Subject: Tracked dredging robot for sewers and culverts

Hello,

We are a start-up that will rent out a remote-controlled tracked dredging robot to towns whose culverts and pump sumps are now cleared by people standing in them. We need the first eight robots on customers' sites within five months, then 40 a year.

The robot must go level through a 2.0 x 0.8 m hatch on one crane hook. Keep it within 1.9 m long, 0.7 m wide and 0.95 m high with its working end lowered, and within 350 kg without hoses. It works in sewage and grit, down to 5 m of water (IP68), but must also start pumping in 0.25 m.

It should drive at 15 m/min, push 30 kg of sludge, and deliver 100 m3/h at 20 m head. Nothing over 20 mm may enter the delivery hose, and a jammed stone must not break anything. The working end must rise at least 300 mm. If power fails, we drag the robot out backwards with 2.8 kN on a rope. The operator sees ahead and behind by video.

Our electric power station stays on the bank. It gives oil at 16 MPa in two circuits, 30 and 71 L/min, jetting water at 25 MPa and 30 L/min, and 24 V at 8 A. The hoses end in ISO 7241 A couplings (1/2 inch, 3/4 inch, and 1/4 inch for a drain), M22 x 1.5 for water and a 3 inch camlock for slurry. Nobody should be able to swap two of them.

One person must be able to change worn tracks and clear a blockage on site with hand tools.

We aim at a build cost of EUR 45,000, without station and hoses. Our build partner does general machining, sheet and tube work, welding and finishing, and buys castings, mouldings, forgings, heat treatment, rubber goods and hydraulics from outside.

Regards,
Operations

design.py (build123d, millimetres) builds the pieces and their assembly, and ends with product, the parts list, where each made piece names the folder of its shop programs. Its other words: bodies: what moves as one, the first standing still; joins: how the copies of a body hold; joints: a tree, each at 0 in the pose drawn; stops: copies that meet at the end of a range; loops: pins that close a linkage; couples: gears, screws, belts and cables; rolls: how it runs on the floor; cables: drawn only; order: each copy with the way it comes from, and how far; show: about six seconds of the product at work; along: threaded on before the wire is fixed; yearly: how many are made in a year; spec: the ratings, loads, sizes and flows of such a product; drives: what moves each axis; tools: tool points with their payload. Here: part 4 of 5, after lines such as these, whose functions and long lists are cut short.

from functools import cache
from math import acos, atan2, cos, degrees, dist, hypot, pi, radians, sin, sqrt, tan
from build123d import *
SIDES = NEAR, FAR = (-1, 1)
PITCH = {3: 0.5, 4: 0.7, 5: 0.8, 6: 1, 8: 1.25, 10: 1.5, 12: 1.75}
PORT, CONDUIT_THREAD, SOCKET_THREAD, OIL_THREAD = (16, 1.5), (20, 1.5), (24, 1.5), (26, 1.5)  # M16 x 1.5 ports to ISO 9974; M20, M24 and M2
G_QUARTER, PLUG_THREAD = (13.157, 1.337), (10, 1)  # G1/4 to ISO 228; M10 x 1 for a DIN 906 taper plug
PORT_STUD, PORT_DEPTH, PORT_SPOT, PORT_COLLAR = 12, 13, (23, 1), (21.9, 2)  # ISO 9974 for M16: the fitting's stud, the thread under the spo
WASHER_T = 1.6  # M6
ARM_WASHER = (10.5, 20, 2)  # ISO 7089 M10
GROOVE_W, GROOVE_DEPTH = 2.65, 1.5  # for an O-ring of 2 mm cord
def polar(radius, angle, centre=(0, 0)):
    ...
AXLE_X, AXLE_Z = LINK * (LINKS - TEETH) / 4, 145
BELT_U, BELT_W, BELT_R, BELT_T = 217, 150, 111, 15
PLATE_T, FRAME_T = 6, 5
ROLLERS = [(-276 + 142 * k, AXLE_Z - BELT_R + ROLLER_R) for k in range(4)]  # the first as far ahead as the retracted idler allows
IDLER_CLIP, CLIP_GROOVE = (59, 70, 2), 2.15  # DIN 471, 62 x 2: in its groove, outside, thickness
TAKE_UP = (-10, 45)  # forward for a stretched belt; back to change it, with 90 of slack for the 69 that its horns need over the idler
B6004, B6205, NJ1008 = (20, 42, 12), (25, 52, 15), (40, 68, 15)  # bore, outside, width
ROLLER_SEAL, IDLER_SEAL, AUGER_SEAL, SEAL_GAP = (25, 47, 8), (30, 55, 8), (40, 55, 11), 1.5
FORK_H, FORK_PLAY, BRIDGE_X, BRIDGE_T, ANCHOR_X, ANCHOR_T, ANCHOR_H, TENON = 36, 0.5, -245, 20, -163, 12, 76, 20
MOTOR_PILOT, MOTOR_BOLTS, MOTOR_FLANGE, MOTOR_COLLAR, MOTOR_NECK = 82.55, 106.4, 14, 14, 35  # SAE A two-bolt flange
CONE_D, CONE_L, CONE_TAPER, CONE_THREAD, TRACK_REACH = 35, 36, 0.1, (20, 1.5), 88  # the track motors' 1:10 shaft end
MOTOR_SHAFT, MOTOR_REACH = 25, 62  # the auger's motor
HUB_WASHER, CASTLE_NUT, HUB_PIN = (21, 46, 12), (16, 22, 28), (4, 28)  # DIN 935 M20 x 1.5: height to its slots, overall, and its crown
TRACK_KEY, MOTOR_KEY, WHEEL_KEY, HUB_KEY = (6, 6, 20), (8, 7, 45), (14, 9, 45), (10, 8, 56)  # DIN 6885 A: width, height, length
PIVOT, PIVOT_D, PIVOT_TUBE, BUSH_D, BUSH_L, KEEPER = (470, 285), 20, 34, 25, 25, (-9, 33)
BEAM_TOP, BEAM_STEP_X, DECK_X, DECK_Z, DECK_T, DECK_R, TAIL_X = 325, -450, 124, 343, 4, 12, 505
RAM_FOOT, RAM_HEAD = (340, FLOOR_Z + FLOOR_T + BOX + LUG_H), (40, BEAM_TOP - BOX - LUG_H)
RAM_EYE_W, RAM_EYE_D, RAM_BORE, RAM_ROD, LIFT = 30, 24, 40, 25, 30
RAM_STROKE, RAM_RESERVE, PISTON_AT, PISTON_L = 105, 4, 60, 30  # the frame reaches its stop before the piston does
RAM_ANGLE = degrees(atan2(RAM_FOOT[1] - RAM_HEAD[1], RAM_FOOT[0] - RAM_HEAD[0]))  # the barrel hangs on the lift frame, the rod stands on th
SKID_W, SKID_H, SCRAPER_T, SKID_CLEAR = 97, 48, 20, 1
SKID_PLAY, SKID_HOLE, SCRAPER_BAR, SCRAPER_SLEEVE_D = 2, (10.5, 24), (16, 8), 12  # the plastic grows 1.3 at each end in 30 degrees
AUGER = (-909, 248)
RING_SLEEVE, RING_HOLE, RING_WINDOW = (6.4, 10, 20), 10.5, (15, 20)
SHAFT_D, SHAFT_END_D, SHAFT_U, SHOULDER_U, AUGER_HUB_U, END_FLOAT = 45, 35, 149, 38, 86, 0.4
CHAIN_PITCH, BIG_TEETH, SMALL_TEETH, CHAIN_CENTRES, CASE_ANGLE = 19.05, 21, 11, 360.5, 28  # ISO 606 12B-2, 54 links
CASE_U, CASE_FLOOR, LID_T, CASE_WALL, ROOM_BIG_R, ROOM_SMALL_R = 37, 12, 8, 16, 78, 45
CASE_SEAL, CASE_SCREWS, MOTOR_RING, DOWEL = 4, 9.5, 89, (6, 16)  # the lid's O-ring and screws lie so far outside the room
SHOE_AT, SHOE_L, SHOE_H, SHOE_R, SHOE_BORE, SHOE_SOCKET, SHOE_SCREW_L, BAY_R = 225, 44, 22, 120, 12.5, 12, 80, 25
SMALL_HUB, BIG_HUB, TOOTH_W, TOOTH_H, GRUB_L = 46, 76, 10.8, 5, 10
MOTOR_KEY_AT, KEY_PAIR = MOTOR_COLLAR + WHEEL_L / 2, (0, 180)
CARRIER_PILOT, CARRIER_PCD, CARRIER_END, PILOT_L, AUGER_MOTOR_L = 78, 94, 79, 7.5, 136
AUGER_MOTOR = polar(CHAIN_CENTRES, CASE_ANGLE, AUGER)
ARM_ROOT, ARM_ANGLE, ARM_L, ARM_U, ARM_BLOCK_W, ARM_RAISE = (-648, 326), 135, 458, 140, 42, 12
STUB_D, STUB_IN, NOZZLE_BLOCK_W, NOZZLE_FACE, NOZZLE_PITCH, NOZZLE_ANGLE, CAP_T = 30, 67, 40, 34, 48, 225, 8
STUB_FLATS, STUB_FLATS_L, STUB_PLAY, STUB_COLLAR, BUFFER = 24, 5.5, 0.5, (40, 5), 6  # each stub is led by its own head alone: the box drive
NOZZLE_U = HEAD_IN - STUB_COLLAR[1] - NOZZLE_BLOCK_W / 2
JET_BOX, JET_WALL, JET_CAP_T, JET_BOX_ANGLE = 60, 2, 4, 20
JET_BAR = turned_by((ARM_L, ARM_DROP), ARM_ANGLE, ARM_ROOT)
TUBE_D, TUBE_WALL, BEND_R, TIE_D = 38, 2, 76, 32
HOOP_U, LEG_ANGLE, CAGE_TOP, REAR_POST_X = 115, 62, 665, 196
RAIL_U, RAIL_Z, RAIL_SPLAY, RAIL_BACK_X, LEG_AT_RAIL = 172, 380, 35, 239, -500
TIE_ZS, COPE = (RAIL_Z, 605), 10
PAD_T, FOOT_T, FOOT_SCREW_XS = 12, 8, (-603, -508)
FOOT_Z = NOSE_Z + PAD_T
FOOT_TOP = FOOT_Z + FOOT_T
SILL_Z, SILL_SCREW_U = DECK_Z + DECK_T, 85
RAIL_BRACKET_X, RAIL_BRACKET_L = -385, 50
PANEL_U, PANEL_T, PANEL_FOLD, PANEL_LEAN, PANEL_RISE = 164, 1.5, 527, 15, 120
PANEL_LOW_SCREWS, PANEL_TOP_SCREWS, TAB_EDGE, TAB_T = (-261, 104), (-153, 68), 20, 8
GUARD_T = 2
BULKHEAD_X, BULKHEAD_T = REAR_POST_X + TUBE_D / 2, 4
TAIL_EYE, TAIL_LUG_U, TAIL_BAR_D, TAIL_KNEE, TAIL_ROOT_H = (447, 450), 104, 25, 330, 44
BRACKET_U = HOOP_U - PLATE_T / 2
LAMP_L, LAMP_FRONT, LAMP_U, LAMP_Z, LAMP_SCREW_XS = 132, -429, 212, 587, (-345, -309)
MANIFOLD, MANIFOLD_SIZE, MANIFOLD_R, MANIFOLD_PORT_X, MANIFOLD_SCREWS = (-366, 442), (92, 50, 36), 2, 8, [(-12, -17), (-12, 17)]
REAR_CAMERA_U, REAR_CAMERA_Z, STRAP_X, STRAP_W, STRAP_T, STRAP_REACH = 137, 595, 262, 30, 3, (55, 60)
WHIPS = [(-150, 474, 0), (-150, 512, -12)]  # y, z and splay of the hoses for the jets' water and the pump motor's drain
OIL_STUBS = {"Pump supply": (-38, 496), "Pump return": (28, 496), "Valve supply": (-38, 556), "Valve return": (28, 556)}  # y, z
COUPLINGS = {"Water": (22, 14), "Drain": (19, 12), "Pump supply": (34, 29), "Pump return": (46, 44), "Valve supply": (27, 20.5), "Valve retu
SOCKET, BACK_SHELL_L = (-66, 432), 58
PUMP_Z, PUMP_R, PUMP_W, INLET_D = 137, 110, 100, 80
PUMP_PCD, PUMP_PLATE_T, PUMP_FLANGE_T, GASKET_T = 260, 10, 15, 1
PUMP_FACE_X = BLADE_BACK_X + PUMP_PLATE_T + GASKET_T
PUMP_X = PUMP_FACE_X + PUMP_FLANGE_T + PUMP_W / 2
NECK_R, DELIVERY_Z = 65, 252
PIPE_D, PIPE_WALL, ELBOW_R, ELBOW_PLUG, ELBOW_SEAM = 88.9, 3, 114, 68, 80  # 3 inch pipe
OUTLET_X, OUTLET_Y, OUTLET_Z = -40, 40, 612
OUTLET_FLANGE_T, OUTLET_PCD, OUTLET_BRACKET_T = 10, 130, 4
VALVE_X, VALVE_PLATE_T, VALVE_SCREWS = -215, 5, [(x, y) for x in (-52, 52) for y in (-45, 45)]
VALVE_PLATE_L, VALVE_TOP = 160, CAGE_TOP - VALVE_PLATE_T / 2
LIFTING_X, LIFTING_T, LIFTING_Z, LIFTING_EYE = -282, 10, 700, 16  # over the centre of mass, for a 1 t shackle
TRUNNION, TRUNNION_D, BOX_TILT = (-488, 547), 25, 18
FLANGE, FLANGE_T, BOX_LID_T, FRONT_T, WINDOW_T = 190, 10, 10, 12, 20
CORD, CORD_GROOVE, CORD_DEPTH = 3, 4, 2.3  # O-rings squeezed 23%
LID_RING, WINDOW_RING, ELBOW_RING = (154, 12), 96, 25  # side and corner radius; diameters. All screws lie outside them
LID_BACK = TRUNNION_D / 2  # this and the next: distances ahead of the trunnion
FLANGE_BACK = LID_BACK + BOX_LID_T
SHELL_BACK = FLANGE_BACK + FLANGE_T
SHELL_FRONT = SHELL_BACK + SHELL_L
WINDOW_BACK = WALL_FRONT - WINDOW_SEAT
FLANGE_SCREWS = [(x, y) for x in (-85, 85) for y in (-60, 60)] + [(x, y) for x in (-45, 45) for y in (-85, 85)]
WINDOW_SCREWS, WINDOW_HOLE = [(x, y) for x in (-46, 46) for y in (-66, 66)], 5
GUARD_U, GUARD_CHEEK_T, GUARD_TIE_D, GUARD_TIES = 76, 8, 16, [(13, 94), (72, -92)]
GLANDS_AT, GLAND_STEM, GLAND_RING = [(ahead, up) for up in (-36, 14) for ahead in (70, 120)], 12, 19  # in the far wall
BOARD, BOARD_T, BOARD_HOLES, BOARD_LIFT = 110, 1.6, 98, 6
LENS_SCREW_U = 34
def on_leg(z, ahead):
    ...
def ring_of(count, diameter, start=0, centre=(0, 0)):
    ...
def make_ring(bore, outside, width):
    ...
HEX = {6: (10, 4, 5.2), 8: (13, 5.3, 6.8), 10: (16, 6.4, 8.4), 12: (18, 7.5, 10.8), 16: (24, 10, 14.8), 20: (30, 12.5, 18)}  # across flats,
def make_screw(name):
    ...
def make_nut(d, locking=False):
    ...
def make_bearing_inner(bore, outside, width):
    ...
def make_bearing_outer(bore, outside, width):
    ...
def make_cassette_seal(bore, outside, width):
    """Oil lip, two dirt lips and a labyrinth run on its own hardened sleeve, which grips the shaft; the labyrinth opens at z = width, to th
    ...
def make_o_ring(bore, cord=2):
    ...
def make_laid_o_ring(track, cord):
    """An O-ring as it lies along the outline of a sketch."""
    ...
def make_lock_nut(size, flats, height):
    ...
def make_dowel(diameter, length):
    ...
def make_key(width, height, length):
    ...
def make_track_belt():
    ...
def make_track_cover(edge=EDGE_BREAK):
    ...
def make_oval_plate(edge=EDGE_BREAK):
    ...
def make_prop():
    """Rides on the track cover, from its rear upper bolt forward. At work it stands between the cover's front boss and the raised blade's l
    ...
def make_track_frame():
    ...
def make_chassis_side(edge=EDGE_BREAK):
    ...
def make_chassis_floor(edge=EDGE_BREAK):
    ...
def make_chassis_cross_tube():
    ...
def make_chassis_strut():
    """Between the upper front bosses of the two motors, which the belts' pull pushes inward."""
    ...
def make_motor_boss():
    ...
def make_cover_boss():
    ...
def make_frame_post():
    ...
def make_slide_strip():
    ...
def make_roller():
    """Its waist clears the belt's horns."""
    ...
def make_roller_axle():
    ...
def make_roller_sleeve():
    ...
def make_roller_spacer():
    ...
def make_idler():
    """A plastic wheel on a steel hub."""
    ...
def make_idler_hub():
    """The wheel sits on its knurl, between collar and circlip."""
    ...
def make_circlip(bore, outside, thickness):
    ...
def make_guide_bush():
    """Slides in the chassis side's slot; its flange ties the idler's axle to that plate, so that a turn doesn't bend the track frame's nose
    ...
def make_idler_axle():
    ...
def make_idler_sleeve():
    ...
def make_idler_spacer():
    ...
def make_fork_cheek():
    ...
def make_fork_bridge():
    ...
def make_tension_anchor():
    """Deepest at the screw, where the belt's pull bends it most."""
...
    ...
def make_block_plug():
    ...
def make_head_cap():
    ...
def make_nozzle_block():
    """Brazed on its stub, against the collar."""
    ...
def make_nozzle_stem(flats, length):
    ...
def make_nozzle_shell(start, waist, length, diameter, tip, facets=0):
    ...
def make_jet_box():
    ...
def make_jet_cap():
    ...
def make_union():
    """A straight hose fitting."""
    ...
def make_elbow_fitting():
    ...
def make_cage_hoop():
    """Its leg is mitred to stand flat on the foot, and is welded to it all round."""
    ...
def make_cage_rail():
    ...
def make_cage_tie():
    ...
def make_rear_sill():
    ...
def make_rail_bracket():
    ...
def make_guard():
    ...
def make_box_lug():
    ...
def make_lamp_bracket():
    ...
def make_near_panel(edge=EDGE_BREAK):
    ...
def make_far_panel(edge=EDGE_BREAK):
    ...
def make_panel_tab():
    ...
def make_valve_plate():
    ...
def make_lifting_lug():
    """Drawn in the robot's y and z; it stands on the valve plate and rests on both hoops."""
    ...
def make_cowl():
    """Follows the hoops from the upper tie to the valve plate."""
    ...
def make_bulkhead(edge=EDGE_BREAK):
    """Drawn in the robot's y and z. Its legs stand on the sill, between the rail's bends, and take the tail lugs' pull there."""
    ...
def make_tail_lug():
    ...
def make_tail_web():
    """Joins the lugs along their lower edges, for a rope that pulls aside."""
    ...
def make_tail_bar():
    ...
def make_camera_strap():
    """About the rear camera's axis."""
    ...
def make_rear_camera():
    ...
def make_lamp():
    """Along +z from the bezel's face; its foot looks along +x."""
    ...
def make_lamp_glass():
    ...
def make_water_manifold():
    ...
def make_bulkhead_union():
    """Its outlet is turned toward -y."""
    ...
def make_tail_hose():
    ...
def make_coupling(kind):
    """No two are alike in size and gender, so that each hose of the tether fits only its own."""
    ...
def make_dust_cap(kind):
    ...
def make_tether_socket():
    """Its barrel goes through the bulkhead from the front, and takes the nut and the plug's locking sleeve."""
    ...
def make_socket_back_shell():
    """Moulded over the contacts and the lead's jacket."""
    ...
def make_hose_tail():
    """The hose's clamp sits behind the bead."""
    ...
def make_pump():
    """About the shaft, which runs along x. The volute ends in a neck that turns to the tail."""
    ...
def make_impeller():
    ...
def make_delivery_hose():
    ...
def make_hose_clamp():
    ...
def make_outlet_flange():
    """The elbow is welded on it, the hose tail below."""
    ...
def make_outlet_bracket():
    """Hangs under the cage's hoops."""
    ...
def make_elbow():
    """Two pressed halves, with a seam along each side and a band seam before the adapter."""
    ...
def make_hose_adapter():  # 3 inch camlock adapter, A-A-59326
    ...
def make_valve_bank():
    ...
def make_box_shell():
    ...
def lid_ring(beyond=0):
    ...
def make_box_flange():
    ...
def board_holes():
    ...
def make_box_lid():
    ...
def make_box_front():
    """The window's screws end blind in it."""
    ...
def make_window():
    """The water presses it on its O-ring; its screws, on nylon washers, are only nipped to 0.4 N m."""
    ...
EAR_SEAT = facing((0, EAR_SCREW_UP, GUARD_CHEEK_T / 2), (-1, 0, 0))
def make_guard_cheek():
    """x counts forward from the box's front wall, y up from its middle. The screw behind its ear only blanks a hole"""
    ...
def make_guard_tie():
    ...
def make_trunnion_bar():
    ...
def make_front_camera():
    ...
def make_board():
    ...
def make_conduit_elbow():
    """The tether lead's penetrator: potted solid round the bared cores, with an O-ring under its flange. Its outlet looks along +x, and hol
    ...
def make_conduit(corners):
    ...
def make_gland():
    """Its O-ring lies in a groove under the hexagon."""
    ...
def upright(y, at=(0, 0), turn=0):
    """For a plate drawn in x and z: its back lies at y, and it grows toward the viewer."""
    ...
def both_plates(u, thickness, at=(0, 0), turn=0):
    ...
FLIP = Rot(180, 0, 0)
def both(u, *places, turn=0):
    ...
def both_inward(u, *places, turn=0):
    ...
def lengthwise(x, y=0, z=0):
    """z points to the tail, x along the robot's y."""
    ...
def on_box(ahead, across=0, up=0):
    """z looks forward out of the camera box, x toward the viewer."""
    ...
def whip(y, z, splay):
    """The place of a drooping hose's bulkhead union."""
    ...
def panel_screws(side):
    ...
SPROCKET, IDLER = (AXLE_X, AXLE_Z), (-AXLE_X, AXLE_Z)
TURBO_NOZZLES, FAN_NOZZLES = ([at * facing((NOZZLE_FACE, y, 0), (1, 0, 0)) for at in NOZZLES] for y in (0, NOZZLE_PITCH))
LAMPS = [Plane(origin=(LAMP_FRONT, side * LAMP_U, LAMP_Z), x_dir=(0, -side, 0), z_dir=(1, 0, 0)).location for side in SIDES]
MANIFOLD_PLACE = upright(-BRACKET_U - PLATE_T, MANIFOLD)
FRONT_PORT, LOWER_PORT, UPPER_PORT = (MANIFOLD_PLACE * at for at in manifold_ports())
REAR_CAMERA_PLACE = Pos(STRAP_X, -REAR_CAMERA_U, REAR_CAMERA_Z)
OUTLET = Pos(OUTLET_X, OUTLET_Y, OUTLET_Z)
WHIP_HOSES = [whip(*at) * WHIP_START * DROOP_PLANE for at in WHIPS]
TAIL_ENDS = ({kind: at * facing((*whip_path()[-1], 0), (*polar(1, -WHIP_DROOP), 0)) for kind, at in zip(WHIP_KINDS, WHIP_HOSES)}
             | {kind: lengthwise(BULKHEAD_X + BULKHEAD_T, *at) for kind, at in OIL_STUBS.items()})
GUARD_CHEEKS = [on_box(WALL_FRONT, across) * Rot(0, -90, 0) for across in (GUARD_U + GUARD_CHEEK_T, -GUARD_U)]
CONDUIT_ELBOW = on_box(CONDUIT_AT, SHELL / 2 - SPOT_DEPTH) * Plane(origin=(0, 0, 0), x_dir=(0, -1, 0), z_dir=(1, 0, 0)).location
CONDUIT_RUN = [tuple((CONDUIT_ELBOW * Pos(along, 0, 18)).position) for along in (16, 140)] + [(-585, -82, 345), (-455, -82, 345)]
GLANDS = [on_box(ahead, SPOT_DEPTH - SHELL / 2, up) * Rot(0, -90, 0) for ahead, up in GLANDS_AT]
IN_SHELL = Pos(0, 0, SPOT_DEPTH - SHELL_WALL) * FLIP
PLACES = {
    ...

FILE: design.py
    "Fan nozzle stem": FAN_NOZZLES,
    "Fan nozzle": FAN_NOZZLES,
    "Jet box": [upright(STUB_IN, JET_BAR, JET_BOX_ANGLE)],
    "Jet cap": both_plates(STUB_IN, JET_CAP_T, JET_BAR, JET_BOX_ANGLE),
    "Buffer O-ring": both((STUB_IN + JET_CAP_T + NOZZLE_U - NOZZLE_BLOCK_W / 2) / 2, JET_BAR),
    "Pump gasket": [lengthwise(PUMP_FACE_X - GASKET_T, 0, PUMP_Z)],
    "Pump": [Pos(PUMP_X, 0, PUMP_Z)],
    "Pump impeller": [lengthwise(PUMP_X, 0, PUMP_Z)],
    "Pump bolt": [lengthwise(PUMP_FACE_X + PUMP_FLANGE_T, *at) for at in ring_of(4, PUMP_PCD, 45, (0, PUMP_Z))],
    "Delivery hose": [upright(OUTLET_Y)],
    "Hose clamp": [lengthwise(PUMP_X + NECK_R + 30, OUTLET_Y, DELIVERY_Z), OUTLET * Pos(0, 0, -50) * Rot(0, 0, 90)],
    "Outlet flange": [OUTLET],
    "Hose tail": [OUTLET * FLIP],
    "Outlet bolt": [OUTLET * Pos(*at, -OUTLET_BRACKET_T) * FLIP for at in ring_of(4, OUTLET_PCD, 45)],
    "Discharge elbow": [OUTLET * Pos(0, 0, OUTLET_FLANGE_T)],
    "Hose adapter": [OUTLET * lengthwise(ELBOW_R, 0, OUTLET_FLANGE_T + ELBOW_R)],
    "Cage hoop": [upright(side * HOOP_U) for side in SIDES],
    "Cage rail": [Pos(0, 0, RAIL_Z)],
    "Cage tie": [upright(0, on_leg(z, 0), LEG_ANGLE) for z in TIE_ZS],
    "Cage foot": [Pos(0, side * HOOP_U, FOOT_Z) for side in SIDES],
    "Foot screw": [Pos(x, side * HOOP_U, FOOT_TOP) for side in SIDES for x in FOOT_SCREW_XS],
    "Rear sill": [Pos(REAR_POST_X, 0, SILL_Z)],
    "Sill screw": [Pos(REAR_POST_X, side * SILL_SCREW_U, SILL_Z + FOOT_T) for side in SIDES],
    "Rail bracket": [Pos(RAIL_BRACKET_X, 0, BEAM_TOP) * Rot(0, 0, 90 - 90 * side) * Plane.YZ.location for side in SIDES],
    "Guard": [Pos(LEG_AT_RAIL, 0, RAIL_Z) * Rot(0, -LEG_ANGLE, 0) * Pos(TIE_D / 2, 0, -GUARD_T / 2)],
    "Box lug": both_plates(BRACKET_U, PLATE_T),
    "Lamp bracket": both_plates(BRACKET_U, PLATE_T),
    "Panel tab": [at * Pos(0, 0, -TAB_T) for side in SIDES for at in panel_screws(side)],
    "Valve plate": [Pos(VALVE_X, 0, VALVE_TOP)],
    "Lifting lug": [lengthwise(LIFTING_X - LIFTING_T / 2)],
    "Outlet bracket": [Pos(OUTLET_X, 0, 0)],
    "Cowl": [upright(0)],
    "Bulkhead": [lengthwise(BULKHEAD_X)],
    "Tail lug": both_plates(TAIL_LUG_U, PLATE_T),
    "Tail web": [upright(0)],
    "Camera strap": [REAR_CAMERA_PLACE],
    "Near panel": [Pos()],
    "Far panel": [Pos()],
    "Panel screw": [at * Pos(0, 0, PANEL_T) for side in SIDES for at in panel_screws(side)],
    "Tail bar": [upright(TAIL_LUG_U, TAIL_EYE)],
    "Tail sleeve": [upright(TAIL_LUG_U - 2, TAIL_EYE)],
    "Tail screw": both(TAIL_LUG_U + PLATE_T, TAIL_EYE),
    "Valve bank": [Pos(VALVE_X, 0, VALVE_TOP)],
    "Valve screw": [Pos(VALVE_X + x, y, VALVE_TOP + VALVE_PLATE_T) for x, y in VALVE_SCREWS],
    "Lamp": LAMPS,
    "Lamp glass": LAMPS,
    "Lamp bolt": both_inward(BRACKET_U, *[(x, LAMP_Z) for x in LAMP_SCREW_XS]),
    "Water manifold": [MANIFOLD_PLACE],
    "Manifold screw": [MANIFOLD_PLACE * Pos(*at, MANIFOLD_SIZE[2]) for at in MANIFOLD_SCREWS],
    "Elbow fitting": [FRONT_PORT, UPPER_PORT],
    "Rear camera": [REAR_CAMERA_PLACE],
    "Rear camera window": [REAR_CAMERA_PLACE * lengthwise(95)],
    "Strap screw": [REAR_CAMERA_PLACE * upright(-STRAP_REACH[0] - STRAP_T)],
    "Strap top screw": [REAR_CAMERA_PLACE * Pos(0, 0, STRAP_REACH[1] + STRAP_T)],
    "Bulkhead union": [whip(*at) for at in WHIPS],
    "Union nut": [lengthwise(BULKHEAD_X, y, z) * FLIP for y, z, _ in WHIPS],
    "Short tail hose": WHIP_HOSES,
    **{f"{kind} {piece}": [at] for kind, at in TAIL_ENDS.items() for piece in ("coupling", "cap")},
    "Coupling nut": [lengthwise(BULKHEAD_X, *at) * FLIP for at in OIL_STUBS.values()],
    "Tether socket": [lengthwise(BULKHEAD_X, *SOCKET) * FLIP],
    "Socket back shell": [lengthwise(BULKHEAD_X, *SOCKET) * FLIP],
    "Socket nut": [lengthwise(BULKHEAD_X + BULKHEAD_T, *SOCKET)],
    "Trunnion bar": [upright(BRACKET_U, TRUNNION)],
    "Trunnion washer": both(BRACKET_U + PLATE_T, TRUNNION),
    "Trunnion screw": both(BRACKET_U + PLATE_T + 2, TRUNNION),
    "Box lid": [on_box(LID_BACK)],
    "Lid O-ring": [on_box(FLANGE_BACK - CORD_DEPTH + CORD / 2)],
    "Box flange": [on_box(FLANGE_BACK)],
    "Box screw": [on_box(LID_BACK, *at) * FLIP for at in FLANGE_SCREWS],
    "Box shell": [on_box(SHELL_BACK)],
    "Box front": [on_box(SHELL_FRONT)],
    "Window O-ring": [on_box(WINDOW_BACK + CORD_DEPTH - CORD / 2)],
    "Window": [on_box(WINDOW_BACK)],
    "Window washer": [on_box(WINDOW_BACK + WINDOW_T, *at) for at in WINDOW_SCREWS],
    "Window screw": [on_box(WINDOW_BACK + WINDOW_T + 0.8, *at) for at in WINDOW_SCREWS],
    "Guard cheek": GUARD_CHEEKS,
    "Guard tie": [GUARD_CHEEKS[0] * Pos(*at, GUARD_CHEEK_T) for at in GUARD_TIES],
    "Tie screw": [GUARD_CHEEKS[0] * Pos(*at) * FLIP for at in GUARD_TIES] + [GUARD_CHEEKS[1] * Pos(*at, GUARD_CHEEK_T) for at in GUARD_TIES],
    "Ear screw": [at * EAR_SEAT for at in GUARD_CHEEKS],
    "Front camera": [on_box(SHELL_FRONT)],
    "Camera screw": [on_box(SHELL_FRONT - 5, *at) * FLIP for at in ring_of(2, 2 * LENS_SCREW_U)],
    "Board": [on_box(LID_BACK + BOX_LID_T + BOARD_LIFT)],
    "Board spacer": [on_box(LID_BACK + BOX_LID_T, *at) for at in board_holes()],
    "Board screw": [on_box(LID_BACK + BOX_LID_T + BOARD_LIFT + BOARD_T, *at) for at in board_holes()],
    "Conduit elbow": [CONDUIT_ELBOW],
    "Elbow O-ring": [CONDUIT_ELBOW * Pos(0, 0, GROOVE_DEPTH - 1)],
    "Conduit": [Pos()],
    "Conduit nut": [CONDUIT_ELBOW * IN_SHELL],
    "Gland": GLANDS,
    "Gland O-ring": [at * Pos(0, 0, GROOVE_DEPTH - 1) for at in GLANDS],
    "Gland nut": [at * IN_SHELL for at in GLANDS],
}

SCREWS = {  # A4; those that go into metal get medium thread lock, which also seals the through holes of the oil bath
    "Post screw": "ISO4762 M10x20", "Strip screw": "ISO10642 M6x60", "Axle bolt": "ISO4017 M10x20", "Tension screw": "ISO4017 M12x110", "Motor plate screw": "ISO4762 M10x30",
    "Track motor screw": "ISO4762 M12x30", "End screw": "ISO4762 M8x20", "Carrier screw": "ISO7380 M6x16", "Cover bolt": "ISO4017 M12x20", "Oval screw": "ISO7380 M6x12",
    "Pivot screw": "ISO7380 M8x16", "Keeper screw": "ISO7380 M8x16", "Skid bolt": "ISO4017 M10x25", "Scraper bolt": "ISO4017 M8x30", "Lid screw": "ISO10642 M5x20",
    "Case bolt": "ISO4017 M12x120", "Auger motor screw": "ISO4762 M12x30", "Ring screw": "ISO4762 M6x35", "Disc bolt": "ISO4017 M12x25", "Centre screw": "ISO4762 M10x65",
    "Hood screw": "ISO4762 M8x25", "Earth screw": "ISO7380 M8x16", "Arm bolt": "ISO7380 M10x65", "Clamp screw": "ISO7380 M6x8", "Head screw": "ISO10642 M12x20",
    "Pump bolt": "ISO4762 M10x25", "Outlet bolt": "ISO4762 M8x16", "Foot screw": "ISO7380 M8x16", "Sill screw": "ISO4762 M8x20",
    "Panel screw": "ISO7380 M8x10", "Tail screw": "ISO7380 M10x20", "Valve screw": "ISO7380 M8x16", "Lamp bolt": "ISO4017 M8x20", "Manifold screw": "ISO4762 M6x45",
    "Strap screw": "ISO7380 M8x12", "Trunnion screw": "ISO7380 M10x25", "Box screw": "ISO7380 M6x20", "Window screw": "ISO7380 M4x25", "Tie screw": "ISO7380 M8x20",
    "Guide screw": "ISO4762 M10x20", "Guide bolt": "ISO4017 M10x30", "Wheel set screw": f"ISO4026 M6x{GRUB_L}", "Camera screw": "ISO4762 M4x12", "Board screw": "ISO7045 M3x12",
    "Shoe screw": f"ISO4017 M12x{SHOE_SCREW_L}", "Anode screw": "ISO4762 M8x16", "Bleed screw": "ISO7380 M6x10", "Hood bolt": "ISO4017 M8x16",
    "Rim screw": "ISO4762 M3x6", "Strap top screw": "ISO4762 M8x12", "Ear screw": "ISO7380 M4x6", "Lower case bolt": "ISO4017 M16x130", "Prop bolt": "ISO4017 M12x30",
}


def placed(name, part=None):
    return [at * (part or make_screw(SCREWS[name])) for at in PLACES[name]]


if __name__ == "__main__":
    assembly = Compound(children=[
        *placed("Chassis side", make_chassis_side()),  # Chassis side
        *placed("Chassis floor", make_chassis_floor()),  # Chassis floor
        *placed("Chassis cross tube", make_chassis_cross_tube()),  # Chassis cross tube
        *placed("Chassis strut", make_chassis_strut()),  # Chassis strut
        *placed("Ram lug", make_ram_lug()),  # Ram lug
        *placed("Pivot tube", make_pivot_tube()),  # Pivot tube
        *placed("Pivot bush", make_pivot_bush()),  # Pivot bush
        *placed("Track belt", make_track_belt()),  # Track belt
        *placed("Track frame", make_track_frame()),  # Track frame
        *placed("Frame post", make_frame_post()),  # Frame post
        *placed("Post screw"),  # Post screw
        *placed("Slide strip", make_slide_strip()),  # Slide strip
        *placed("Strip screw"),  # Strip screw
        *placed("Roller", make_roller()),  # Roller
        *placed("Roller axle", make_roller_axle()),  # Roller axle
        *placed("Roller sleeve", make_roller_sleeve()),  # Roller sleeve
        *placed("Roller O-ring", make_o_ring(B6004[0] - 2 * GROOVE_DEPTH)),  # Roller O-ring
        *placed("Roller spacer", make_roller_spacer()),  # Roller spacer
        *placed("Roller bearing inner", make_bearing_inner(*B6004)),  # Roller bearing inner
        *placed("Roller bearing outer", make_bearing_outer(*B6004)),  # Roller bearing outer
        *placed("Roller seal", make_cassette_seal(*ROLLER_SEAL)),  # Roller seal
        *placed("Axle bolt"),  # Axle bolt
        *placed("Idler", make_idler()),  # Idler
        *placed("Idler hub", make_idler_hub()),  # Idler hub
        *placed("Idler circlip", make_circlip(*IDLER_CLIP)),  # Idler circlip
        *placed("Idler axle", make_idler_axle()),  # Idler axle
        *placed("Guide screw"),  # Guide screw
        *placed("Guide bush", make_guide_bush()),  # Guide bush
        *placed("Guide bolt"),  # Guide bolt
        *placed("Idler sleeve", make_idler_sleeve()),  # Idler sleeve
        *placed("Idler O-ring", make_o_ring(B6205[0] - 2 * GROOVE_DEPTH)),  # Idler O-ring
        *placed("Idler spacer", make_idler_spacer()),  # Idler spacer
        *placed("Idler bearing inner", make_bearing_inner(*B6205)),  # Idler bearing inner
        *placed("Idler bearing outer", make_bearing_outer(*B6205)),  # Idler bearing outer
        *placed("Idler seal", make_cassette_seal(*IDLER_SEAL)),  # Idler seal
        *placed("Fork cheek", make_fork_cheek()),  # Fork cheek
        *placed("Fork bridge", make_fork_bridge()),  # Fork bridge
        *placed("Tension anchor", make_tension_anchor()),  # Tension anchor
        *placed("Tension screw"),  # Tension screw
        *placed("Thrust nut", make_nut(12)),  # Thrust nut
        *placed("Tension lock nut", make_nut(12)),  # Tension lock nut
        *placed("Track motor", make_motor(148, False)),  # Track motor
        *placed("Track motor shaft", make_track_motor_shaft()),  # Track motor shaft
        *placed("Motor plate", make_motor_plate()),  # Motor plate
        *placed("Motor boss", make_motor_boss()),  # Motor boss
        *placed("Motor plate screw"),  # Motor plate screw
        *placed("Track motor screw"),  # Track motor screw
        *placed("Track key", make_key(*TRACK_KEY)),  # Track key
        *placed("Sprocket", make_sprocket()),  # Sprocket
        *placed("Sprocket hub", make_sprocket_hub()),  # Sprocket hub
        *placed("Hub washer", make_hub_washer()),  # Hub washer

        *placed("Hub nut", make_castle_nut()),  # Hub nut
        *placed("Hub pin", make_ring(HUB_PIN[0] - 1.6, *HUB_PIN)),  # Hub pin
        *placed("End washer", make_end_washer()),  # End washer
        *placed("End screw"),  # End screw
        *placed("Track cover", make_track_cover()),  # Track cover
        *placed("Cover boss", make_cover_boss()),  # Cover boss
        *placed("Cover washer", make_ring(13, 24, 2.5)),  # Cover washer
        *placed("Cover bolt"),  # Cover bolt
        *placed("Prop", make_prop()),  # Prop
        *placed("Prop washer", make_ring(13, 24, 2.5)),  # Prop washer
        *placed("Prop bolt"),  # Prop bolt
        *placed("Oval plate", make_oval_plate()),  # Oval plate
        *placed("Oval screw"),  # Oval screw
        *placed("Oval nut", make_nut(6, True)),  # Oval nut
        *placed("Lift cylinder", make_ram_barrel()),  # Lift cylinder
        *placed("Lift cylinder rod", make_ram_rod()),  # Lift cylinder rod
        *placed("Lift cylinder bush", make_ring(PIVOT_D, RAM_EYE_D, RAM_EYE_W)),  # Lift cylinder bush
        *placed("Ram pin", make_ram_pin()),  # Ram pin
        *placed("Pivot shaft", make_pivot_shaft()),  # Pivot shaft
        *placed("Keeper", make_keeper()),  # Keeper
        *placed("Pivot screw"),  # Pivot screw
        *placed("Keeper screw"),  # Keeper screw
        *placed("Weld nut", make_nut(8)),  # Weld nut
        *placed("Lift beam", make_lift_beam()),  # Lift beam
        *placed("Deck", make_deck()),  # Deck
        *placed("Lift cross tube", make_lift_cross_tube()),  # Lift cross tube
        *placed("Blade face", make_blade_face()),  # Blade face
        *placed("Blade cheek", make_blade_cheek()),  # Blade cheek
        *placed("Blade lip", make_blade_lip()),  # Blade lip
        *placed("Blade back", make_blade_back()),  # Blade back
        *placed("Blade top", make_blade_top()),  # Blade top
        *placed("Blade rib", make_blade_rib()),  # Blade rib
        *placed("Bleed nut", make_nut(6)),  # Bleed nut
        *placed("Bleed screw"),  # Bleed screw
        *placed("Pump plate", make_pump_plate()),  # Pump plate
        *placed("Foot pad", make_foot_pad()),  # Foot pad
        *placed("Prop lug", make_prop_lug()),  # Prop lug
        *placed("Case bracket", make_case_bracket()),  # Case bracket
        *placed("Lower case bush", make_lower_case_bush()),  # Lower case bush
        *placed("Case bush", make_case_bush()),  # Case bush
        *placed("Skid", make_skid()),  # Skid
        *placed("Skid bolt"),  # Skid bolt
        *placed("Scraper", make_scraper()),  # Scraper
        *placed("Scraper sleeve", make_ring(8.4, SCRAPER_SLEEVE_D, SCRAPER_T)),  # Scraper sleeve
        *placed("Scraper bar", make_scraper_bar()),  # Scraper bar
        *placed("Scraper bolt"),  # Scraper bolt
        *placed("Chain case", make_chain_case()),  # Chain case
        *placed("Case O-ring", make_laid_o_ring(chain_room(CASE_SEAL), 2)),  # Case O-ring
        *placed("Lid dowel", make_dowel(*DOWEL)),  # Lid dowel
        *placed("Drain plug", make_gallery_plug()),  # Drain plug
        *placed("Chain shoe", make_chain_shoe()),  # Chain shoe
        *placed("Shoe screw"),  # Shoe screw
        *placed("Shoe nut", make_nut(12)),  # Shoe nut
        *placed("Case lid", make_case_lid()),  # Case lid
        *placed("Lid screw"),  # Lid screw
        *placed("Oil plug", make_oil_plug()),  # Oil plug
        *placed("Anode", make_anode()),  # Anode
        *placed("Anode screw"),  # Anode screw
        *placed("Lower case bolt"),  # Lower case bolt
        *placed("Lower case nut", make_nut(16, True)),  # Lower case nut
        *placed("Case bolt"),  # Case bolt
        *placed("Case nut", make_nut(12, True)),  # Case nut
        *placed("Auger motor", make_motor(AUGER_MOTOR_L, True)),  # Auger motor
        *placed("Auger motor shaft", make_auger_motor_shaft()),  # Auger motor shaft
        *placed("Motor O-ring", make_o_ring(MOTOR_RING - 2)),  # Motor O-ring
        *placed("Motor key", make_key(*MOTOR_KEY)),  # Motor key
        *placed("Auger motor screw"),  # Auger motor screw
        *placed("Small chain wheel", make_chain_wheel(SMALL_TEETH, MOTOR_SHAFT, SMALL_HUB, MOTOR_KEY, set_screw=True)),  # Small chain wheel
        *placed("Big chain wheel", make_chain_wheel(BIG_TEETH, SHAFT_D, BIG_HUB, WHEEL_KEY, KEY_PAIR)),  # Big chain wheel
        *placed("Wheel set screw"),  # Wheel set screw
        *placed("Wheel key", make_key(*WHEEL_KEY)),  # Wheel key
        *placed("Wheel spacer", make_wheel_spacer()),  # Wheel spacer
        *placed("Chain", make_chain()),  # Chain
        *placed("Auger shaft", make_auger_shaft()),  # Auger shaft
        *placed("Carrier O-ring", make_o_ring(CARRIER_PILOT - 2 * GROOVE_DEPTH)),  # Carrier O-ring
        *placed("Bearing carrier", make_bearing_carrier()),  # Bearing carrier
        *placed("Carrier screw"),  # Carrier screw
        *placed("Auger bearing inner", make_bearing_inner(*NJ1008)),  # Auger bearing inner
        *placed("Auger bearing outer", make_bearing_outer(*NJ1008)),  # Auger bearing outer
        *placed("Auger seal", make_cassette_seal(*AUGER_SEAL)),  # Auger seal
        *placed("Auger hub", make_auger_hub()),  # Auger hub
        *placed("Hub key", make_key(*HUB_KEY)),  # Hub key
        *placed("Auger core", make_auger_core()),  # Auger core
        *placed("Auger disc", make_auger_disc()),  # Auger disc
        *placed("Flight segment", make_flight_segment()),  # Flight segment
        *placed("Band ferrule", make_band_ferrule()),  # Band ferrule
        *placed("Auger band", make_auger_band()),  # Auger band
        *placed("Lug ring", make_lug_ring()),  # Lug ring
        *placed("Ring sleeve", make_ring(*RING_SLEEVE)),  # Ring sleeve
        *placed("Ring washer", make_ring(6.4, 18, WASHER_T)),  # Ring washer
        *placed("Ring screw"),  # Ring screw
        *placed("Ring nut", make_nut(6, True)),  # Ring nut
        *placed("Disc bolt"),  # Disc bolt
        *placed("Centre cap", make_centre_cap()),  # Centre cap
        *placed("Centre screw"),  # Centre screw
        *placed("Hood", make_hood()),  # Hood
        *placed("Hood rim", make_hood_rim()),  # Hood rim
        *placed("Hood lip", make_hood_lip()),  # Hood lip
        *placed("Hood foot", make_hood_foot()),  # Hood foot
        *placed("Hood rib", make_hood_rib()),  # Hood rib
        *placed("Hood screw"),  # Hood screw
        *placed("Hood bolt"),  # Hood bolt
        *placed("Hood nut", make_nut(8, True)),  # Hood nut
        *placed("Earth screw"),  # Earth screw
        *placed("Earth nut", make_nut(8)),  # Earth nut
        *placed("Arm root", make_arm_root()),  # Arm root
        *placed("Lower arm tube", make_lower_arm_tube()),  # Lower arm tube
        *placed("Arm clamp", make_arm_clamp()),  # Arm clamp
        *placed("Upper arm tube", make_upper_arm_tube()),  # Upper arm tube
        *placed("Arm head", make_arm_head()),  # Arm head
        *placed("Arm washer", make_ring(*ARM_WASHER)),  # Arm washer
        *placed("Arm bolt"),  # Arm bolt
        *placed("Slot washer", make_ring(*ARM_WASHER)),  # Slot washer
        *placed("Arm nut", make_nut(10, True)),  # Arm nut
        *placed("Clamp screw"),  # Clamp screw
        *placed("Rim screw"),  # Rim screw
        *placed("Water union", make_union()),  # Water union
        *placed("Jet stub", make_jet_stub()),  # Jet stub
        *placed("Swivel O-ring", make_o_ring(26.6)),  # Swivel O-ring
        *placed("Head cap", make_head_cap()),  # Head cap
        *placed("Head screw"),  # Head screw
        *placed("Nozzle block", make_nozzle_block()),  # Nozzle block
        *placed("Gallery plug", make_gallery_plug()),  # Gallery plug
        *placed("Block plug", make_block_plug()),  # Block plug
        *placed("Turbo nozzle stem", make_nozzle_stem(36, 20)),  # Turbo nozzle stem
        *placed("Turbo nozzle", make_nozzle_shell(20, 32, 102, 58, 39, 12)),  # Turbo nozzle
        *placed("Fan nozzle stem", make_nozzle_stem(19, 10)),  # Fan nozzle stem
        *placed("Fan nozzle", make_nozzle_shell(10, 36, 68, 36, 30)),  # Fan nozzle
        *placed("Jet box", make_jet_box()),  # Jet box
        *placed("Jet cap", make_jet_cap()),  # Jet cap
        *placed("Buffer O-ring", make_o_ring(STUB_D, BUFFER)),  # Buffer O-ring
        *placed("Pump gasket", make_pump_gasket()),  # Pump gasket
        *placed("Pump", make_pump()),  # Pump
        *placed("Pump impeller", make_impeller()),  # Pump impeller
        *placed("Pump bolt"),  # Pump bolt
        *placed("Delivery hose", make_delivery_hose()),  # Delivery hose
        *placed("Hose clamp", make_hose_clamp()),  # Hose clamp
        *placed("Outlet flange", make_outlet_flange()),  # Outlet flange
        *placed("Hose tail", make_hose_tail()),  # Hose tail
        *placed("Outlet bolt"),  # Outlet bolt
        *placed("Discharge elbow", make_elbow()),  # Discharge elbow
        *placed("Hose adapter", make_hose_adapter()),  # Hose adapter
        *placed("Cage hoop", make_cage_hoop()),  # Cage hoop
        *placed("Cage rail", make_cage_rail()),  # Cage rail
        *placed("Cage tie", make_cage_tie()),  # Cage tie
        *placed("Cage foot", make_cage_foot()),  # Cage foot
        *placed("Foot screw"),  # Foot screw
        *placed("Rear sill", make_rear_sill()),  # Rear sill
        *placed("Sill screw"),  # Sill screw
        *placed("Rail bracket", make_rail_bracket()),  # Rail bracket
        *placed("Guard", make_guard()),  # Guard
        *placed("Box lug", make_box_lug()),  # Box lug
        *placed("Lamp bracket", make_lamp_bracket()),  # Lamp bracket
        *placed("Panel tab", make_panel_tab()),  # Panel tab
        *placed("Valve plate", make_valve_plate()),  # Valve plate
        *placed("Lifting lug", make_lifting_lug()),  # Lifting lug
        *placed("Outlet bracket", make_outlet_bracket()),  # Outlet bracket
        *placed("Cowl", make_cowl()),  # Cowl
        *placed("Bulkhead", make_bulkhead()),  # Bulkhead
        *placed("Tail lug", make_tail_lug()),  # Tail lug
        *placed("Tail web", make_tail_web()),  # Tail web
        *placed("Camera strap", make_camera_strap()),  # Camera strap
        *placed("Near panel", make_near_panel()),  # Near panel
        *placed("Far panel", make_far_panel()),  # Far panel
        *placed("Panel screw"),  # Panel screw
        *placed("Tail bar", make_tail_bar()),  # Tail bar
        *placed("Tail sleeve", make_ring(TAIL_BAR_D - 0.6, 41, 2 * TAIL_LUG_U - 4)),  # Tail sleeve
        *placed("Tail screw"),  # Tail screw
        *placed("Valve bank", make_valve_bank()),  # Valve bank
        *placed("Valve screw"),  # Valve screw
        *placed("Lamp", make_lamp()),  # Lamp
        *placed("Lamp glass", make_lamp_glass()),  # Lamp glass
        *placed("Lamp bolt"),  # Lamp bolt
        *placed("Water manifold", make_water_manifold()),  # Water manifold
        *placed("Manifold screw"),  # Manifold screw
        *placed("Elbow fitting", make_elbow_fitting()),  # Elbow fitting
        *placed("Rear camera", make_rear_camera()),  # Rear camera
        *placed("Rear camera window", make_ring(0, 98, 3)),  # Rear camera window
        *placed("Strap screw"),  # Strap screw
        *placed("Strap top screw"),  # Strap top screw
        *placed("Bulkhead union", make_bulkhead_union()),  # Bulkhead union
        *placed("Union nut", make_lock_nut(PORT, 22, 6)),  # Union nut
        *placed("Short tail hose", make_tail_hose()),  # Short tail hose
        *placed("Water coupling", make_coupling("Water")),  # Water coupling
        *placed("Water cap", make_dust_cap("Water")),  # Water cap
        *placed("Drain coupling", make_coupling("Drain")),  # Drain coupling
        *placed("Drain cap", make_dust_cap("Drain")),  # Drain cap
        *placed("Pump supply coupling", make_coupling("Pump supply")),  # Pump supply coupling
        *placed("Pump supply cap", make_dust_cap("Pump supply")),  # Pump supply cap
        *placed("Pump return coupling", make_coupling("Pump return")),  # Pump return coupling
        *placed("Pump return cap", make_dust_cap("Pump return")),  # Pump return cap
        *placed("Valve supply coupling", make_coupling("Valve supply")),  # Valve supply coupling
        *placed("Valve supply cap", make_dust_cap("Valve supply")),  # Valve supply cap
        *placed("Valve return coupling", make_coupling("Valve return")),  # Valve return coupling
        *placed("Valve return cap", make_dust_cap("Valve return")),  # Valve return cap
        *placed("Coupling nut", make_lock_nut(OIL_THREAD, 36, 8)),  # Coupling nut
        *placed("Tether socket", make_tether_socket()),  # Tether socket
        *placed("Socket back shell", make_socket_back_shell()),  # Socket back shell
        *placed("Socket nut", make_lock_nut(SOCKET_THREAD, 30, 6)),  # Socket nut
        *placed("Trunnion bar", make_trunnion_bar()),  # Trunnion bar
        *placed("Trunnion washer", make_ring(10.5, 20, 2)),  # Trunnion washer
        *placed("Trunnion screw"),  # Trunnion screw
        *placed("Box lid", make_box_lid()),  # Box lid
        *placed("Lid O-ring", make_laid_o_ring(lid_ring(), CORD)),  # Lid O-ring
        *placed("Box flange", make_box_flange()),  # Box flange
        *placed("Box screw"),  # Box screw
        *placed("Box shell", make_box_shell()),  # Box shell
        *placed("Box front", make_box_front()),  # Box front
        *placed("Window O-ring", make_o_ring(WINDOW_RING - CORD, CORD)),  # Window O-ring
        *placed("Window", make_window()),  # Window
        *placed("Window washer", make_ring(4.3, 9, 0.8)),  # Window washer
        *placed("Window screw"),  # Window screw
        *placed("Guard cheek", make_guard_cheek()),  # Guard cheek
        *placed("Guard tie", make_guard_tie()),  # Guard tie
        *placed("Tie screw"),  # Tie screw
        *placed("Ear screw"),  # Ear screw
        *placed("Front camera", make_front_camera()),  # Front camera
        *placed("Camera screw"),  # Camera screw
        *placed("Board", make_board()),  # Board
        *placed("Board spacer", make_ring(3.2, 6, BOARD_LIFT)),  # Board spacer
        *placed("Board screw"),  # Board screw
        *placed("Conduit elbow", make_conduit_elbow()),  # Conduit elbow
        *placed("Elbow O-ring", make_o_ring(ELBOW_RING - 2)),  # Elbow O-ring
        *placed("Conduit", make_conduit(CONDUIT_RUN)),  # Conduit
        *placed("Conduit nut", make_lock_nut(CONDUIT_THREAD, 24, 4)),  # Conduit nut
        *placed("Gland", make_gland()),  # Gland
        *placed("Gland O-ring", make_o_ring(GLAND_RING - 2)),  # Gland O-ring
        *placed("Gland nut", make_lock_nut(PORT, 19, 5)),  # Gland nut
    ])

# The product
STAINLESS, BRASS, ALUMINIUM, ACETAL, NBR = "stainless steel 316", "brass C260", "aluminium 6061-T6", "acetal (POM)", "rubber NBR"
MADE = {  # what isn't listed here or bought is bare 316
    "Idler": (ACETAL, "black plastic"), "Lug ring": (NBR, "black rubber"), "Chain shoe": (ACETAL, "white plastic"),
    "Slide strip": ("HDPE", "white plastic"), "Skid": ("HDPE", "black plastic"), "Scraper": ("rubber EPDM", "black rubber"), "Pump gasket": (NBR, "black rubber"),
    "Pivot bush": ("phosphor bronze", "bronze"), "Jet stub": ("phosphor bronze", "bronze"), "Ram pin": (STAINLESS, "chrome"), "Auger shaft": ("stainless steel 420", "stainless steel"),
    "Window": ("acrylic", "clear"), "Board": ("FR4", "green plastic"),
    **{name: (BRASS, "brass") for name in ("Auger core", "Auger disc", "Flight segment", "Band ferrule", "Auger band")},
    # Hard anodised and screwed with jointing paste; the zinc anode on the case's lid guards what is left bare, through the frame.
    **{name: (ALUMINIUM, "aluminium") for name in ("Chain case", "Case lid", "Bearing carrier", "Box lid", "Trunnion bar", "Roller spacer", "Idler spacer")},
}


def bought(name, grams=None, finish="stainless steel", material=STAINLESS, threads=()):
    piece = {"bought": name, "finish": finish, "material": material}
    return piece | ({"grams": grams} if grams else {}) | ({"threads": list(threads)} if threads else {})


def thread(d, start, end, male=False, pitch=None):
    return {"male": male, "d": d, "pitch": pitch or PITCH[d], "from": list(start), "to": list(end)}


def stem(size, length):
    return [thread(size[0], (0, 0, 0), (0, 0, -length), True, size[1])]


def nut(size, height):
    return [thread(size[0], (0, 0, 0), (0, 0, height), pitch=size[1])]


TRACK_MOTOR = "hydraulic orbital motor 200 cm3, SAE A, 35 mm 1:10 taper shaft on needle bearings for 8 kN radial, 16 MPa, 400 N m, nickel plated"
AUGER_MOTOR_NAME = "hydraulic orbital motor 125 cm3, SAE A, 25 mm shaft, end ports, 16 MPa, 270 N m, nickel plated"
RAM = f"double-acting hydraulic cylinder {RAM_BORE}/{RAM_ROD} x {RAM_STROKE}, 16 MPa, with load-holding valves for both directions"
PUMP = "slurry pump DN80, 100 m3/h at 20 m and 2400 rpm, with hydraulic gear motor 25 cm3 for 2690 rpm, bearings and carbide seals"
LAMP = "underwater LED flood lamp 24 V 30 W, IP68"
REAR_CAMERA = "underwater camera 12 V 4 W with LED ring, IP68"
TETHER_SOCKET = "wet-mate socket, 19 poles, 10 A, M24 x 1.5, moulded onto 1.5 m of water-blocked lead, IP68"
COUPLING_NAMES = {"Water": ("jet-washer screw coupling M22 x 1.5, 25 MPa, crimp end", 90), "Drain": ("quick coupling ISO 7241 A, 1/4 inch, male, crimp end", 60),
                  "Pump supply": ("quick coupling ISO 7241 A, 3/4 inch, male, on a long bulkhead stem", 480), "Pump return": ("quick coupling ISO 7241 A, 3/4 inch, female, on a long bulkhead stem", 690),
                  "Valve supply": ("quick coupling ISO 7241 A, 1/2 inch, male, on a long bulkhead stem", 390), "Valve return": ("quick coupling ISO 7241 A, 1/2 inch, female, on a long bulkhead stem", 530)}
LAMP_FOOT = LAMP_U - BRACKET_U - PLATE_T
RUBBER = {"finish": "black rubber", "material": NBR}
BOUGHT = {
    **{name: bought(size) for name, size in SCREWS.items()},
    "Thrust nut": bought("ISO4032 M12"), "Tension lock nut": bought("ISO4032 M12"), "Weld nut": bought("ISO4032 M8"), "Earth nut": bought("ISO4032 M8"), "Bleed nut": bought("ISO4032 M6"),
    "Case nut": bought("ISO7040 M12"), "Arm nut": bought("ISO7040 M10"), "Oval nut": bought("ISO7040 M6"), "Ring nut": bought("ISO7040 M6"), "Hood nut": bought("ISO7040 M8"),
    "Lower case nut": bought("ISO7040 M16"), "Slot washer": bought("ISO7089 M10"),
    "Hub nut": bought("castle nut DIN 935 M20 x 1.5", 70, threads=nut(CONE_THREAD, CASTLE_NUT[0])), "Hub pin": bought("spring pin ISO 8752 {} x {}".format(*HUB_PIN), 2),
    "Idler circlip": bought("circlip DIN 471 62 x 2", 14) | {"flexible": True}, "Shoe nut": bought("sealing lock nut M12", 16, threads=nut((12, PITCH[12]), HEX[12][2])),
    "Union nut": bought("bulkhead lock nut M16 x 1.5", 10, threads=nut(PORT, 6)), "Socket nut": bought("bulkhead lock nut M24 x 1.5", 15, threads=nut(SOCKET_THREAD, 6)),
    "Coupling nut": bought("bulkhead lock nut M26 x 1.5", 36, threads=nut(OIL_THREAD, 8)),
    "Gland nut": bought("gland lock nut M16 x 1.5", 4, threads=nut(PORT, 5)), "Conduit nut": bought("gland lock nut M20 x 1.5", 6, threads=nut(CONDUIT_THREAD, 4)),
    **{name: bought("taper plug DIN 906 M10 x 1", 4, threads=stem(PLUG_THREAD, 8)) for name in ("Gallery plug", "Drain plug")},
    **{f"{name} O-ring": bought(f"ORING {size}", **RUBBER)
       for name, size in (("Roller", "17x2"), ("Idler", "22x2"), ("Swivel", "26.6x2 90 Shore A"), ("Motor", "87x2"), ("Carrier", "75x2"), ("Window", "93x3"), ("Elbow", "23x2"),
                          ("Gland", "17x2"), ("Buffer", "30x6"))},
    "Lid O-ring": bought("O-ring, bore 185, cord 3, laid in a square groove", 5, **RUBBER), "Case O-ring": bought("O-ring, bore 365, cord 2, laid in the case's groove", 4.5, **RUBBER),
    "Cover washer": bought("ISO7089 M12"), "Prop washer": bought("ISO7089 M12"), "Trunnion washer": bought("ISO7089 M10"), "Arm washer": bought("ISO7089 M10"), "Ring washer": bought("large washer ISO 7093 M6", 3),
    "Window washer": bought("NYLON M4", finish="white plastic", material="PA6"), "Lid dowel": bought("ISO2338 {}x{}".format(*DOWEL)),
    "Gland": bought("cable gland M16 x 1.5, long thread, for cable of 5 to 9, IP68 to 10 bar", 38, threads=stem(PORT, GLAND_STEM)),
    "Conduit": bought("corrugated conduit 18 mm, slit", 45, "#55585a plastic", "PA6") | {"flexible": True},
    **{f"{wheel} bearing {ring}": bought(f"BEARING {size}", None, "steel", "bearing steel 100Cr6") for wheel, size in (("Roller", 6004), ("Idler", 6205)) for ring in ("inner", "outer")},
    **{f"Auger bearing {ring}": bought("cylindrical roller bearing NJ 1008", grams, "steel", "bearing steel 100Cr6") for ring, grams in (("inner", 72), ("outer", 148))},
    **{name: bought("cassette shaft seal for mud, {} x {} x {}".format(*seal), grams, **RUBBER)
       for name, seal, grams in (("Roller seal", ROLLER_SEAL, 26), ("Idler seal", IDLER_SEAL, 34), ("Auger seal", AUGER_SEAL, 38))},
    "Track belt": bought("rubber track 150 x 72 x 34, steel cord and cores", 14500, "black rubber", "rubber NR"),
    "Track motor": bought(TRACK_MOTOR, 6200, "steel", "cast iron"),
    "Track motor shaft": bought(TRACK_MOTOR, 900, "steel", "alloy steel 42CrMo4", [thread(CONE_THREAD[0], (0, 0, MOTOR_COLLAR + CONE_L), (0, 0, TRACK_REACH), True, CONE_THREAD[1])]),
    "Auger motor": bought(AUGER_MOTOR_NAME, 5300, "steel", "cast iron"), "Auger motor shaft": bought(AUGER_MOTOR_NAME, 700, "steel", "alloy steel 42CrMo4"),
    **{name: bought("parallel key DIN 6885 A {} x {} x {}".format(*key), grams, "steel", "steel C45") for name, key, grams in (("Track key", TRACK_KEY, 5), ("Motor key", MOTOR_KEY, 19), ("Wheel key", WHEEL_KEY, 42))},
    "Hub key": bought("parallel key DIN 6885 A {} x {} x {}".format(*HUB_KEY), 34),
    "Lift cylinder": bought(RAM, 2700), "Lift cylinder rod": bought(RAM, 1300, "chrome"), "Lift cylinder bush": bought(RAM, 36, "bronze", "phosphor bronze"),
    "Small chain wheel": bought(f"sprocket 12B-2, {SMALL_TEETH} teeth, bore {MOTOR_SHAFT}", 640, "steel", "steel C45", [thread(6, (0, SMALL_HUB / 2, 0), (0, MOTOR_SHAFT / 2, 0))]),
    "Big chain wheel": bought(f"sprocket 12B-2, {BIG_TEETH} teeth, bore {SHAFT_D}, two keyways", 2450, "steel", "steel C45"),
    "Chain": bought("roller chain 12B-2, 54 links, riveted endless", 2400, "blackened steel", "steel C45"),
    "Block plug": bought("hexagon screw plug M10 x 1 with captive seal, ISO 9974, 40 MPa", 12, threads=stem(PLUG_THREAD, 8)),
    "Oil plug": bought("screw plug M16 x 1.5 with captive seal, ISO 9974", 24, threads=stem(PORT, LID_T)), "Anode": bought("zinc disc anode 70 x 12", 300, "zinc", "zinc"),
    "Water union": bought("straight hose union M16 x 1.5 with captive seal, ISO 9974-2", 55, threads=stem(PORT, PORT_STUD)), "Bulkhead union": bought("bulkhead hose union M16 x 1.5, 45 degrees, crimp end", 110, threads=stem(PORT, 20)),
    "Elbow fitting": bought("swivel elbow hose fitting M16 x 1.5 with captive seal, ISO 9974-2", 110, threads=stem(PORT, PORT_STUD)),
    "Turbo nozzle stem": bought("rotating jet nozzle G1/4, 7.5 L/min at 25 MPa", 130, "brass", "brass CW617N", stem(G_QUARTER, 10)), "Turbo nozzle": bought("rotating jet nozzle G1/4, 7.5 L/min at 25 MPa", 260, "#1170b4 plastic", "PA6"),
    "Fan nozzle stem": bought("fan jet nozzle G1/4, 7.5 L/min at 25 MPa", 35, "brass", "brass CW617N", stem(G_QUARTER, 10)), "Fan nozzle": bought("fan jet nozzle G1/4, 7.5 L/min at 25 MPa", 70, "#1170b4 plastic", "PA6"),
    "Pump": bought(PUMP, 23000, "#3a3c3e paint", "cast iron"), "Pump impeller": bought(PUMP, 4500, "steel", "cast iron"),
    "Delivery hose": bought("corrugated wire-reinforced slurry hose, bore 76, 6 bar, least bend radius 250", 1700, "black rubber", "rubber EPDM"),
    "Hose clamp": bought("worm-drive hose clamp 80-100", 50) | {"flexible": True}, "Hose tail": bought("beaded hose tail 3 inch, weld end", 500),
    "Discharge elbow": bought("butt-weld elbow 3 inch, 90 degrees, long radius, with vent plug", 1150), "Hose adapter": bought("camlock adapter 3 inch, weld end", 1350),
    "Tail sleeve": bought("rubber guard sleeve 25 x 41", 200, "black rubber", "rubber EPDM"),
    "Valve bank": bought("four-section proportional valve block 24 V 60 W, CAN drivers, counterbalance and relief valves, IP68", 6500, "#2b2d2f paint", ALUMINIUM, [thread(8, (*at, 0), (*at, -16)) for at in VALVE_SCREWS]),
    "Lamp": bought(LAMP, 1700, "#9a9c98 paint", "aluminium A380", [thread(8, (LAMP_FOOT, 0, x - LAMP_FRONT), (LAMP_FOOT - 16, 0, x - LAMP_FRONT)) for x in LAMP_SCREW_XS]),
    "Lamp glass": bought(LAMP, 120, "clear", "glass"),
    "Rear camera": bought(REAR_CAMERA, 2100, threads=[thread(8, (0, -STRAP_REACH[0], 0), (0, 12 - STRAP_REACH[0], 0)), thread(8, (0, 0, STRAP_REACH[1]), (0, 0, STRAP_REACH[1] - 12))]),
    "Rear camera window": bought(REAR_CAMERA, 60, "clear", "glass"), "Front camera": bought("wide-angle camera module 5 MP, 12 V 3 W", 140, "black plastic", ALUMINIUM),
    "Short tail hose": bought("hydraulic hose 2SN DN10", 50, **RUBBER),
    **{f"{kind} coupling": bought(*words, threads=stem(OIL_THREAD, 24) if kind in OIL_STUBS else ()) for kind, words in COUPLING_NAMES.items()},
    **{f"{kind} cap": bought(f"dust cap, bore {nose}", 16, "#d0182c plastic", "TPE") for kind, (_, nose) in COUPLINGS.items()},
    "Tether socket": bought(TETHER_SOCKET, 140, threads=stem(SOCKET_THREAD, 32)), "Socket back shell": bought(TETHER_SOCKET, 30, "black rubber", "TPU"),
    "Conduit elbow": bought("right-angle cable penetrator M20 x 1.5, potted and water-blocked, 30 bar, IP68", 110, threads=stem(CONDUIT_THREAD, 9)),
    "Scraper sleeve": bought(f"spacer sleeve 8.4 x {SCRAPER_SLEEVE_D} x {SCRAPER_T}", 9), "Ring sleeve": bought("spacer sleeve {} x {} x {}".format(*RING_SLEEVE), 7),
    "Board spacer": bought("nylon spacer 3.2 x 6 x 6", 0.2, "white plastic", "PA6"),
}


def made(name):
    material, finish = MADE.get(name, (STAINLESS, "stainless steel"))
    return {"folder": name.lower().replace(" ", "_"), "material": material, "finish": finish} | ({"threads": [thread(12, (0, 0, 0), (0, 0, BRIDGE_T))]} if name == "Fork bridge" else {})


def every(*names):
    return [f"{name}-{k + 1}" for name in names for k in range(len(PLACES[name]))]


def some(name, *numbers):
    return [f"{name}-{k}" for k in numbers]


def share(k, of, *names):
    """The k-th of so many equal shares of each piece's copies; share(0, 2, ...) is the near side."""
    return [copy for name in names for copy in every(name)[k * len(PLACES[name]) // of:(k + 1) * len(PLACES[name]) // of]]


def point(at, y=0):
    return [at[0], y, at[1]]


X, Y, Z = [1, 0, 0], [0, 1, 0], [0, 0, 1]
HANDS = [(0, "near", NEAR), (1, "far", FAR)]
WHEELS = len(PLACES["Roller"])
NAMES = list(PLACES)

bodies = {"chassis": ["Chassis floor-1"], "ram barrel": ["Lift cylinder-1", "Lift cylinder bush-1"], "ram rod": ["Lift cylinder rod-1", "Lift cylinder bush-2"], "pump shaft": ["Pump impeller-1"],
          "auger motor": ["Auger motor shaft-1", "Small chain wheel-1", "Motor key-1", "Wheel set screw-1"],
          "auger": every("Auger shaft", "Big chain wheel", "Wheel key", "Wheel spacer", "Auger bearing inner", *NAMES[NAMES.index("Auger hub"):NAMES.index("Hood")]),
          "jet arms": some("Arm washer", 2, 4) + some("Arm bolt", 2, 4) + some("Arm nut", 2, 4) + some("Water union", 1, 2) + every("Slot washer", "Arm root", "Lower arm tube", "Arm clamp", "Upper arm tube", "Arm head", "Clamp screw", "Rim screw"),
          "nozzle bar": every(*NAMES[NAMES.index("Jet stub"):NAMES.index("Pump gasket")])}
moving = {copy for copies in bodies.values() for copy in copies}
bodies["lift frame"] = some("Ram lug", 3, 4) + ["Ram pin-2", "End washer-2", "End screw-2"] + [copy for copy in every(*NAMES[NAMES.index("Pivot shaft"):]) if copy not in moving]

joints = [
    {"name": "lift", "type": "hinge", "on": "chassis", "moves": "lift frame", "at": point(PIVOT), "axis": Y, "range": [0, LIFT]},
    {"name": "ram swing", "type": "hinge", "on": "chassis", "moves": "ram rod", "at": point(RAM_FOOT), "axis": Y},
    {"name": "ram", "type": "slide", "on": "ram rod", "moves": "ram barrel", "at": point(RAM_FOOT), "axis": point(polar(-1, RAM_ANGLE))},
    {"name": "auger", "type": "hinge", "on": "lift frame", "moves": "auger", "at": point(AUGER), "axis": [0, -1, 0]},
    {"name": "auger motor", "type": "hinge", "on": "lift frame", "moves": "auger motor", "at": point(AUGER_MOTOR), "axis": [0, -1, 0]},
    {"name": "pump", "type": "hinge", "on": "lift frame", "moves": "pump shaft", "at": [PUMP_X, 0, PUMP_Z], "axis": X},
    {"name": "jet arms", "type": "hinge", "on": "lift frame", "moves": "jet arms", "at": point(ARM_ROOT), "axis": Y, "range": [0, ARM_RAISE], "holds_by": ["Arm clamp-1", "Hood rib-1"]},
    {"name": "nozzle bar", "type": "hinge", "on": "jet arms", "moves": "nozzle bar", "at": point(JET_BAR), "axis": Y, "holds_by": ["Head cap-1", "Arm head-1"]},
]
couples = [{"follows": "auger motor", "drive": "auger", "between": ["Small chain wheel-1", "Big chain wheel-1"], "belt": "Chain-1"}]
stops = [{"joint": "lift", "at": 0, "between": ["Blade top-1", "Chassis side-1"]}, *[{"joint": "jet arms", "at": at, "between": ["Arm bolt-2", "Hood rib-1"]} for at in (0, ARM_RAISE)]]
for k, hand, side in HANDS:
    n, y = k + 1, side * BELT_U
    bodies[f"{hand} sprocket"] = share(k, 2, "Sprocket", "Sprocket hub", "Track motor shaft", "Track key", "Hub washer", "Hub nut", "Hub pin")
    bodies[f"{hand} fork"] = share(k, 2, "Idler axle", "Idler sleeve", "Idler O-ring", "Idler spacer", "Idler bearing inner", "Fork cheek", "Fork bridge", "Guide screw", "Guide bush", "Guide bolt")
    bodies[f"{hand} idler"] = share(k, 2, "Idler", "Idler hub", "Idler circlip", "Idler bearing outer", "Idler seal")
    bodies[f"{hand} tension screw"] = share(k, 2, "Tension screw", "Thrust nut")
    bodies[f"{hand} lock nut"] = [f"Tension lock nut-{n}"]
    loosened = {f"{hand} lock nut": 360 * (ANCHOR_X - ANCHOR_T - BRIDGE_X - 2 * HEX[12][2]) / PITCH[12]}  # run back to the thrust nut
    joints += [
        {"name": f"{hand} track", "type": "hinge", "on": "chassis", "moves": f"{hand} sprocket", "at": point(SPROCKET, y), "axis": [0, -1, 0]},
        {"name": f"{hand} tension screw", "type": "hinge", "on": "chassis", "moves": f"{hand} tension screw", "at": [ANCHOR_X, y, AXLE_Z], "axis": [-1, 0, 0], "range": [360 * end / PITCH[12] for end in TAKE_UP],
         "after": loosened, "holds_by": [f"Tension lock nut-{n}", f"Fork bridge-{n}"]},
        {"name": f"{hand} lock nut", "type": "screw", "on": f"{hand} tension screw", "moves": f"{hand} lock nut", "at": [BRIDGE_X, y, AXLE_Z], "axis": X, "pitch": PITCH[12], "range": [0, *loosened.values()]},
        {"name": f"{hand} idler slide", "type": "slide", "on": "chassis", "moves": f"{hand} fork", "at": point(IDLER, y), "axis": X, "range": list(TAKE_UP), "after": loosened},
        {"name": f"{hand} idler", "type": "hinge", "on": f"{hand} fork", "moves": f"{hand} idler", "at": point(IDLER, y), "axis": [0, -1, 0]},
    ]
    couples += [{"follows": f"{hand} idler slide", "drive": f"{hand} tension screw", "ratio": PITCH[12] / 360, "between": [f"Fork bridge-{n}", f"Tension screw-{n}"]},
                {"follows": f"{hand} idler", "drive": f"{hand} track", "between": [f"Idler-{n}", f"Sprocket-{n}"], "belt": f"Track belt-{n}"}]
    stops += [{"joint": f"{hand} idler slide", "at": at, "between": [f"Guide screw-{n}", f"Track frame-{n}"]} for at in TAKE_UP]
    stops += [{"joint": joint, "at": at, "between": [f"Tension lock nut-{n}", f"Thrust nut-{n}"]} for joint, at in loosened.items()]
    for j, at in enumerate(ROLLERS):
        name = f"{hand} roller {j + 1}"
        bodies[name] = share(k * len(ROLLERS) + j, WHEELS, "Roller", "Roller bearing outer", "Roller seal")
        joints.append({"name": name, "type": "hinge", "on": "chassis", "moves": name, "at": point(at, y), "axis": [0, -1, 0]})


def join(how, one, *others):
    return [[one, other, how] for other in others]
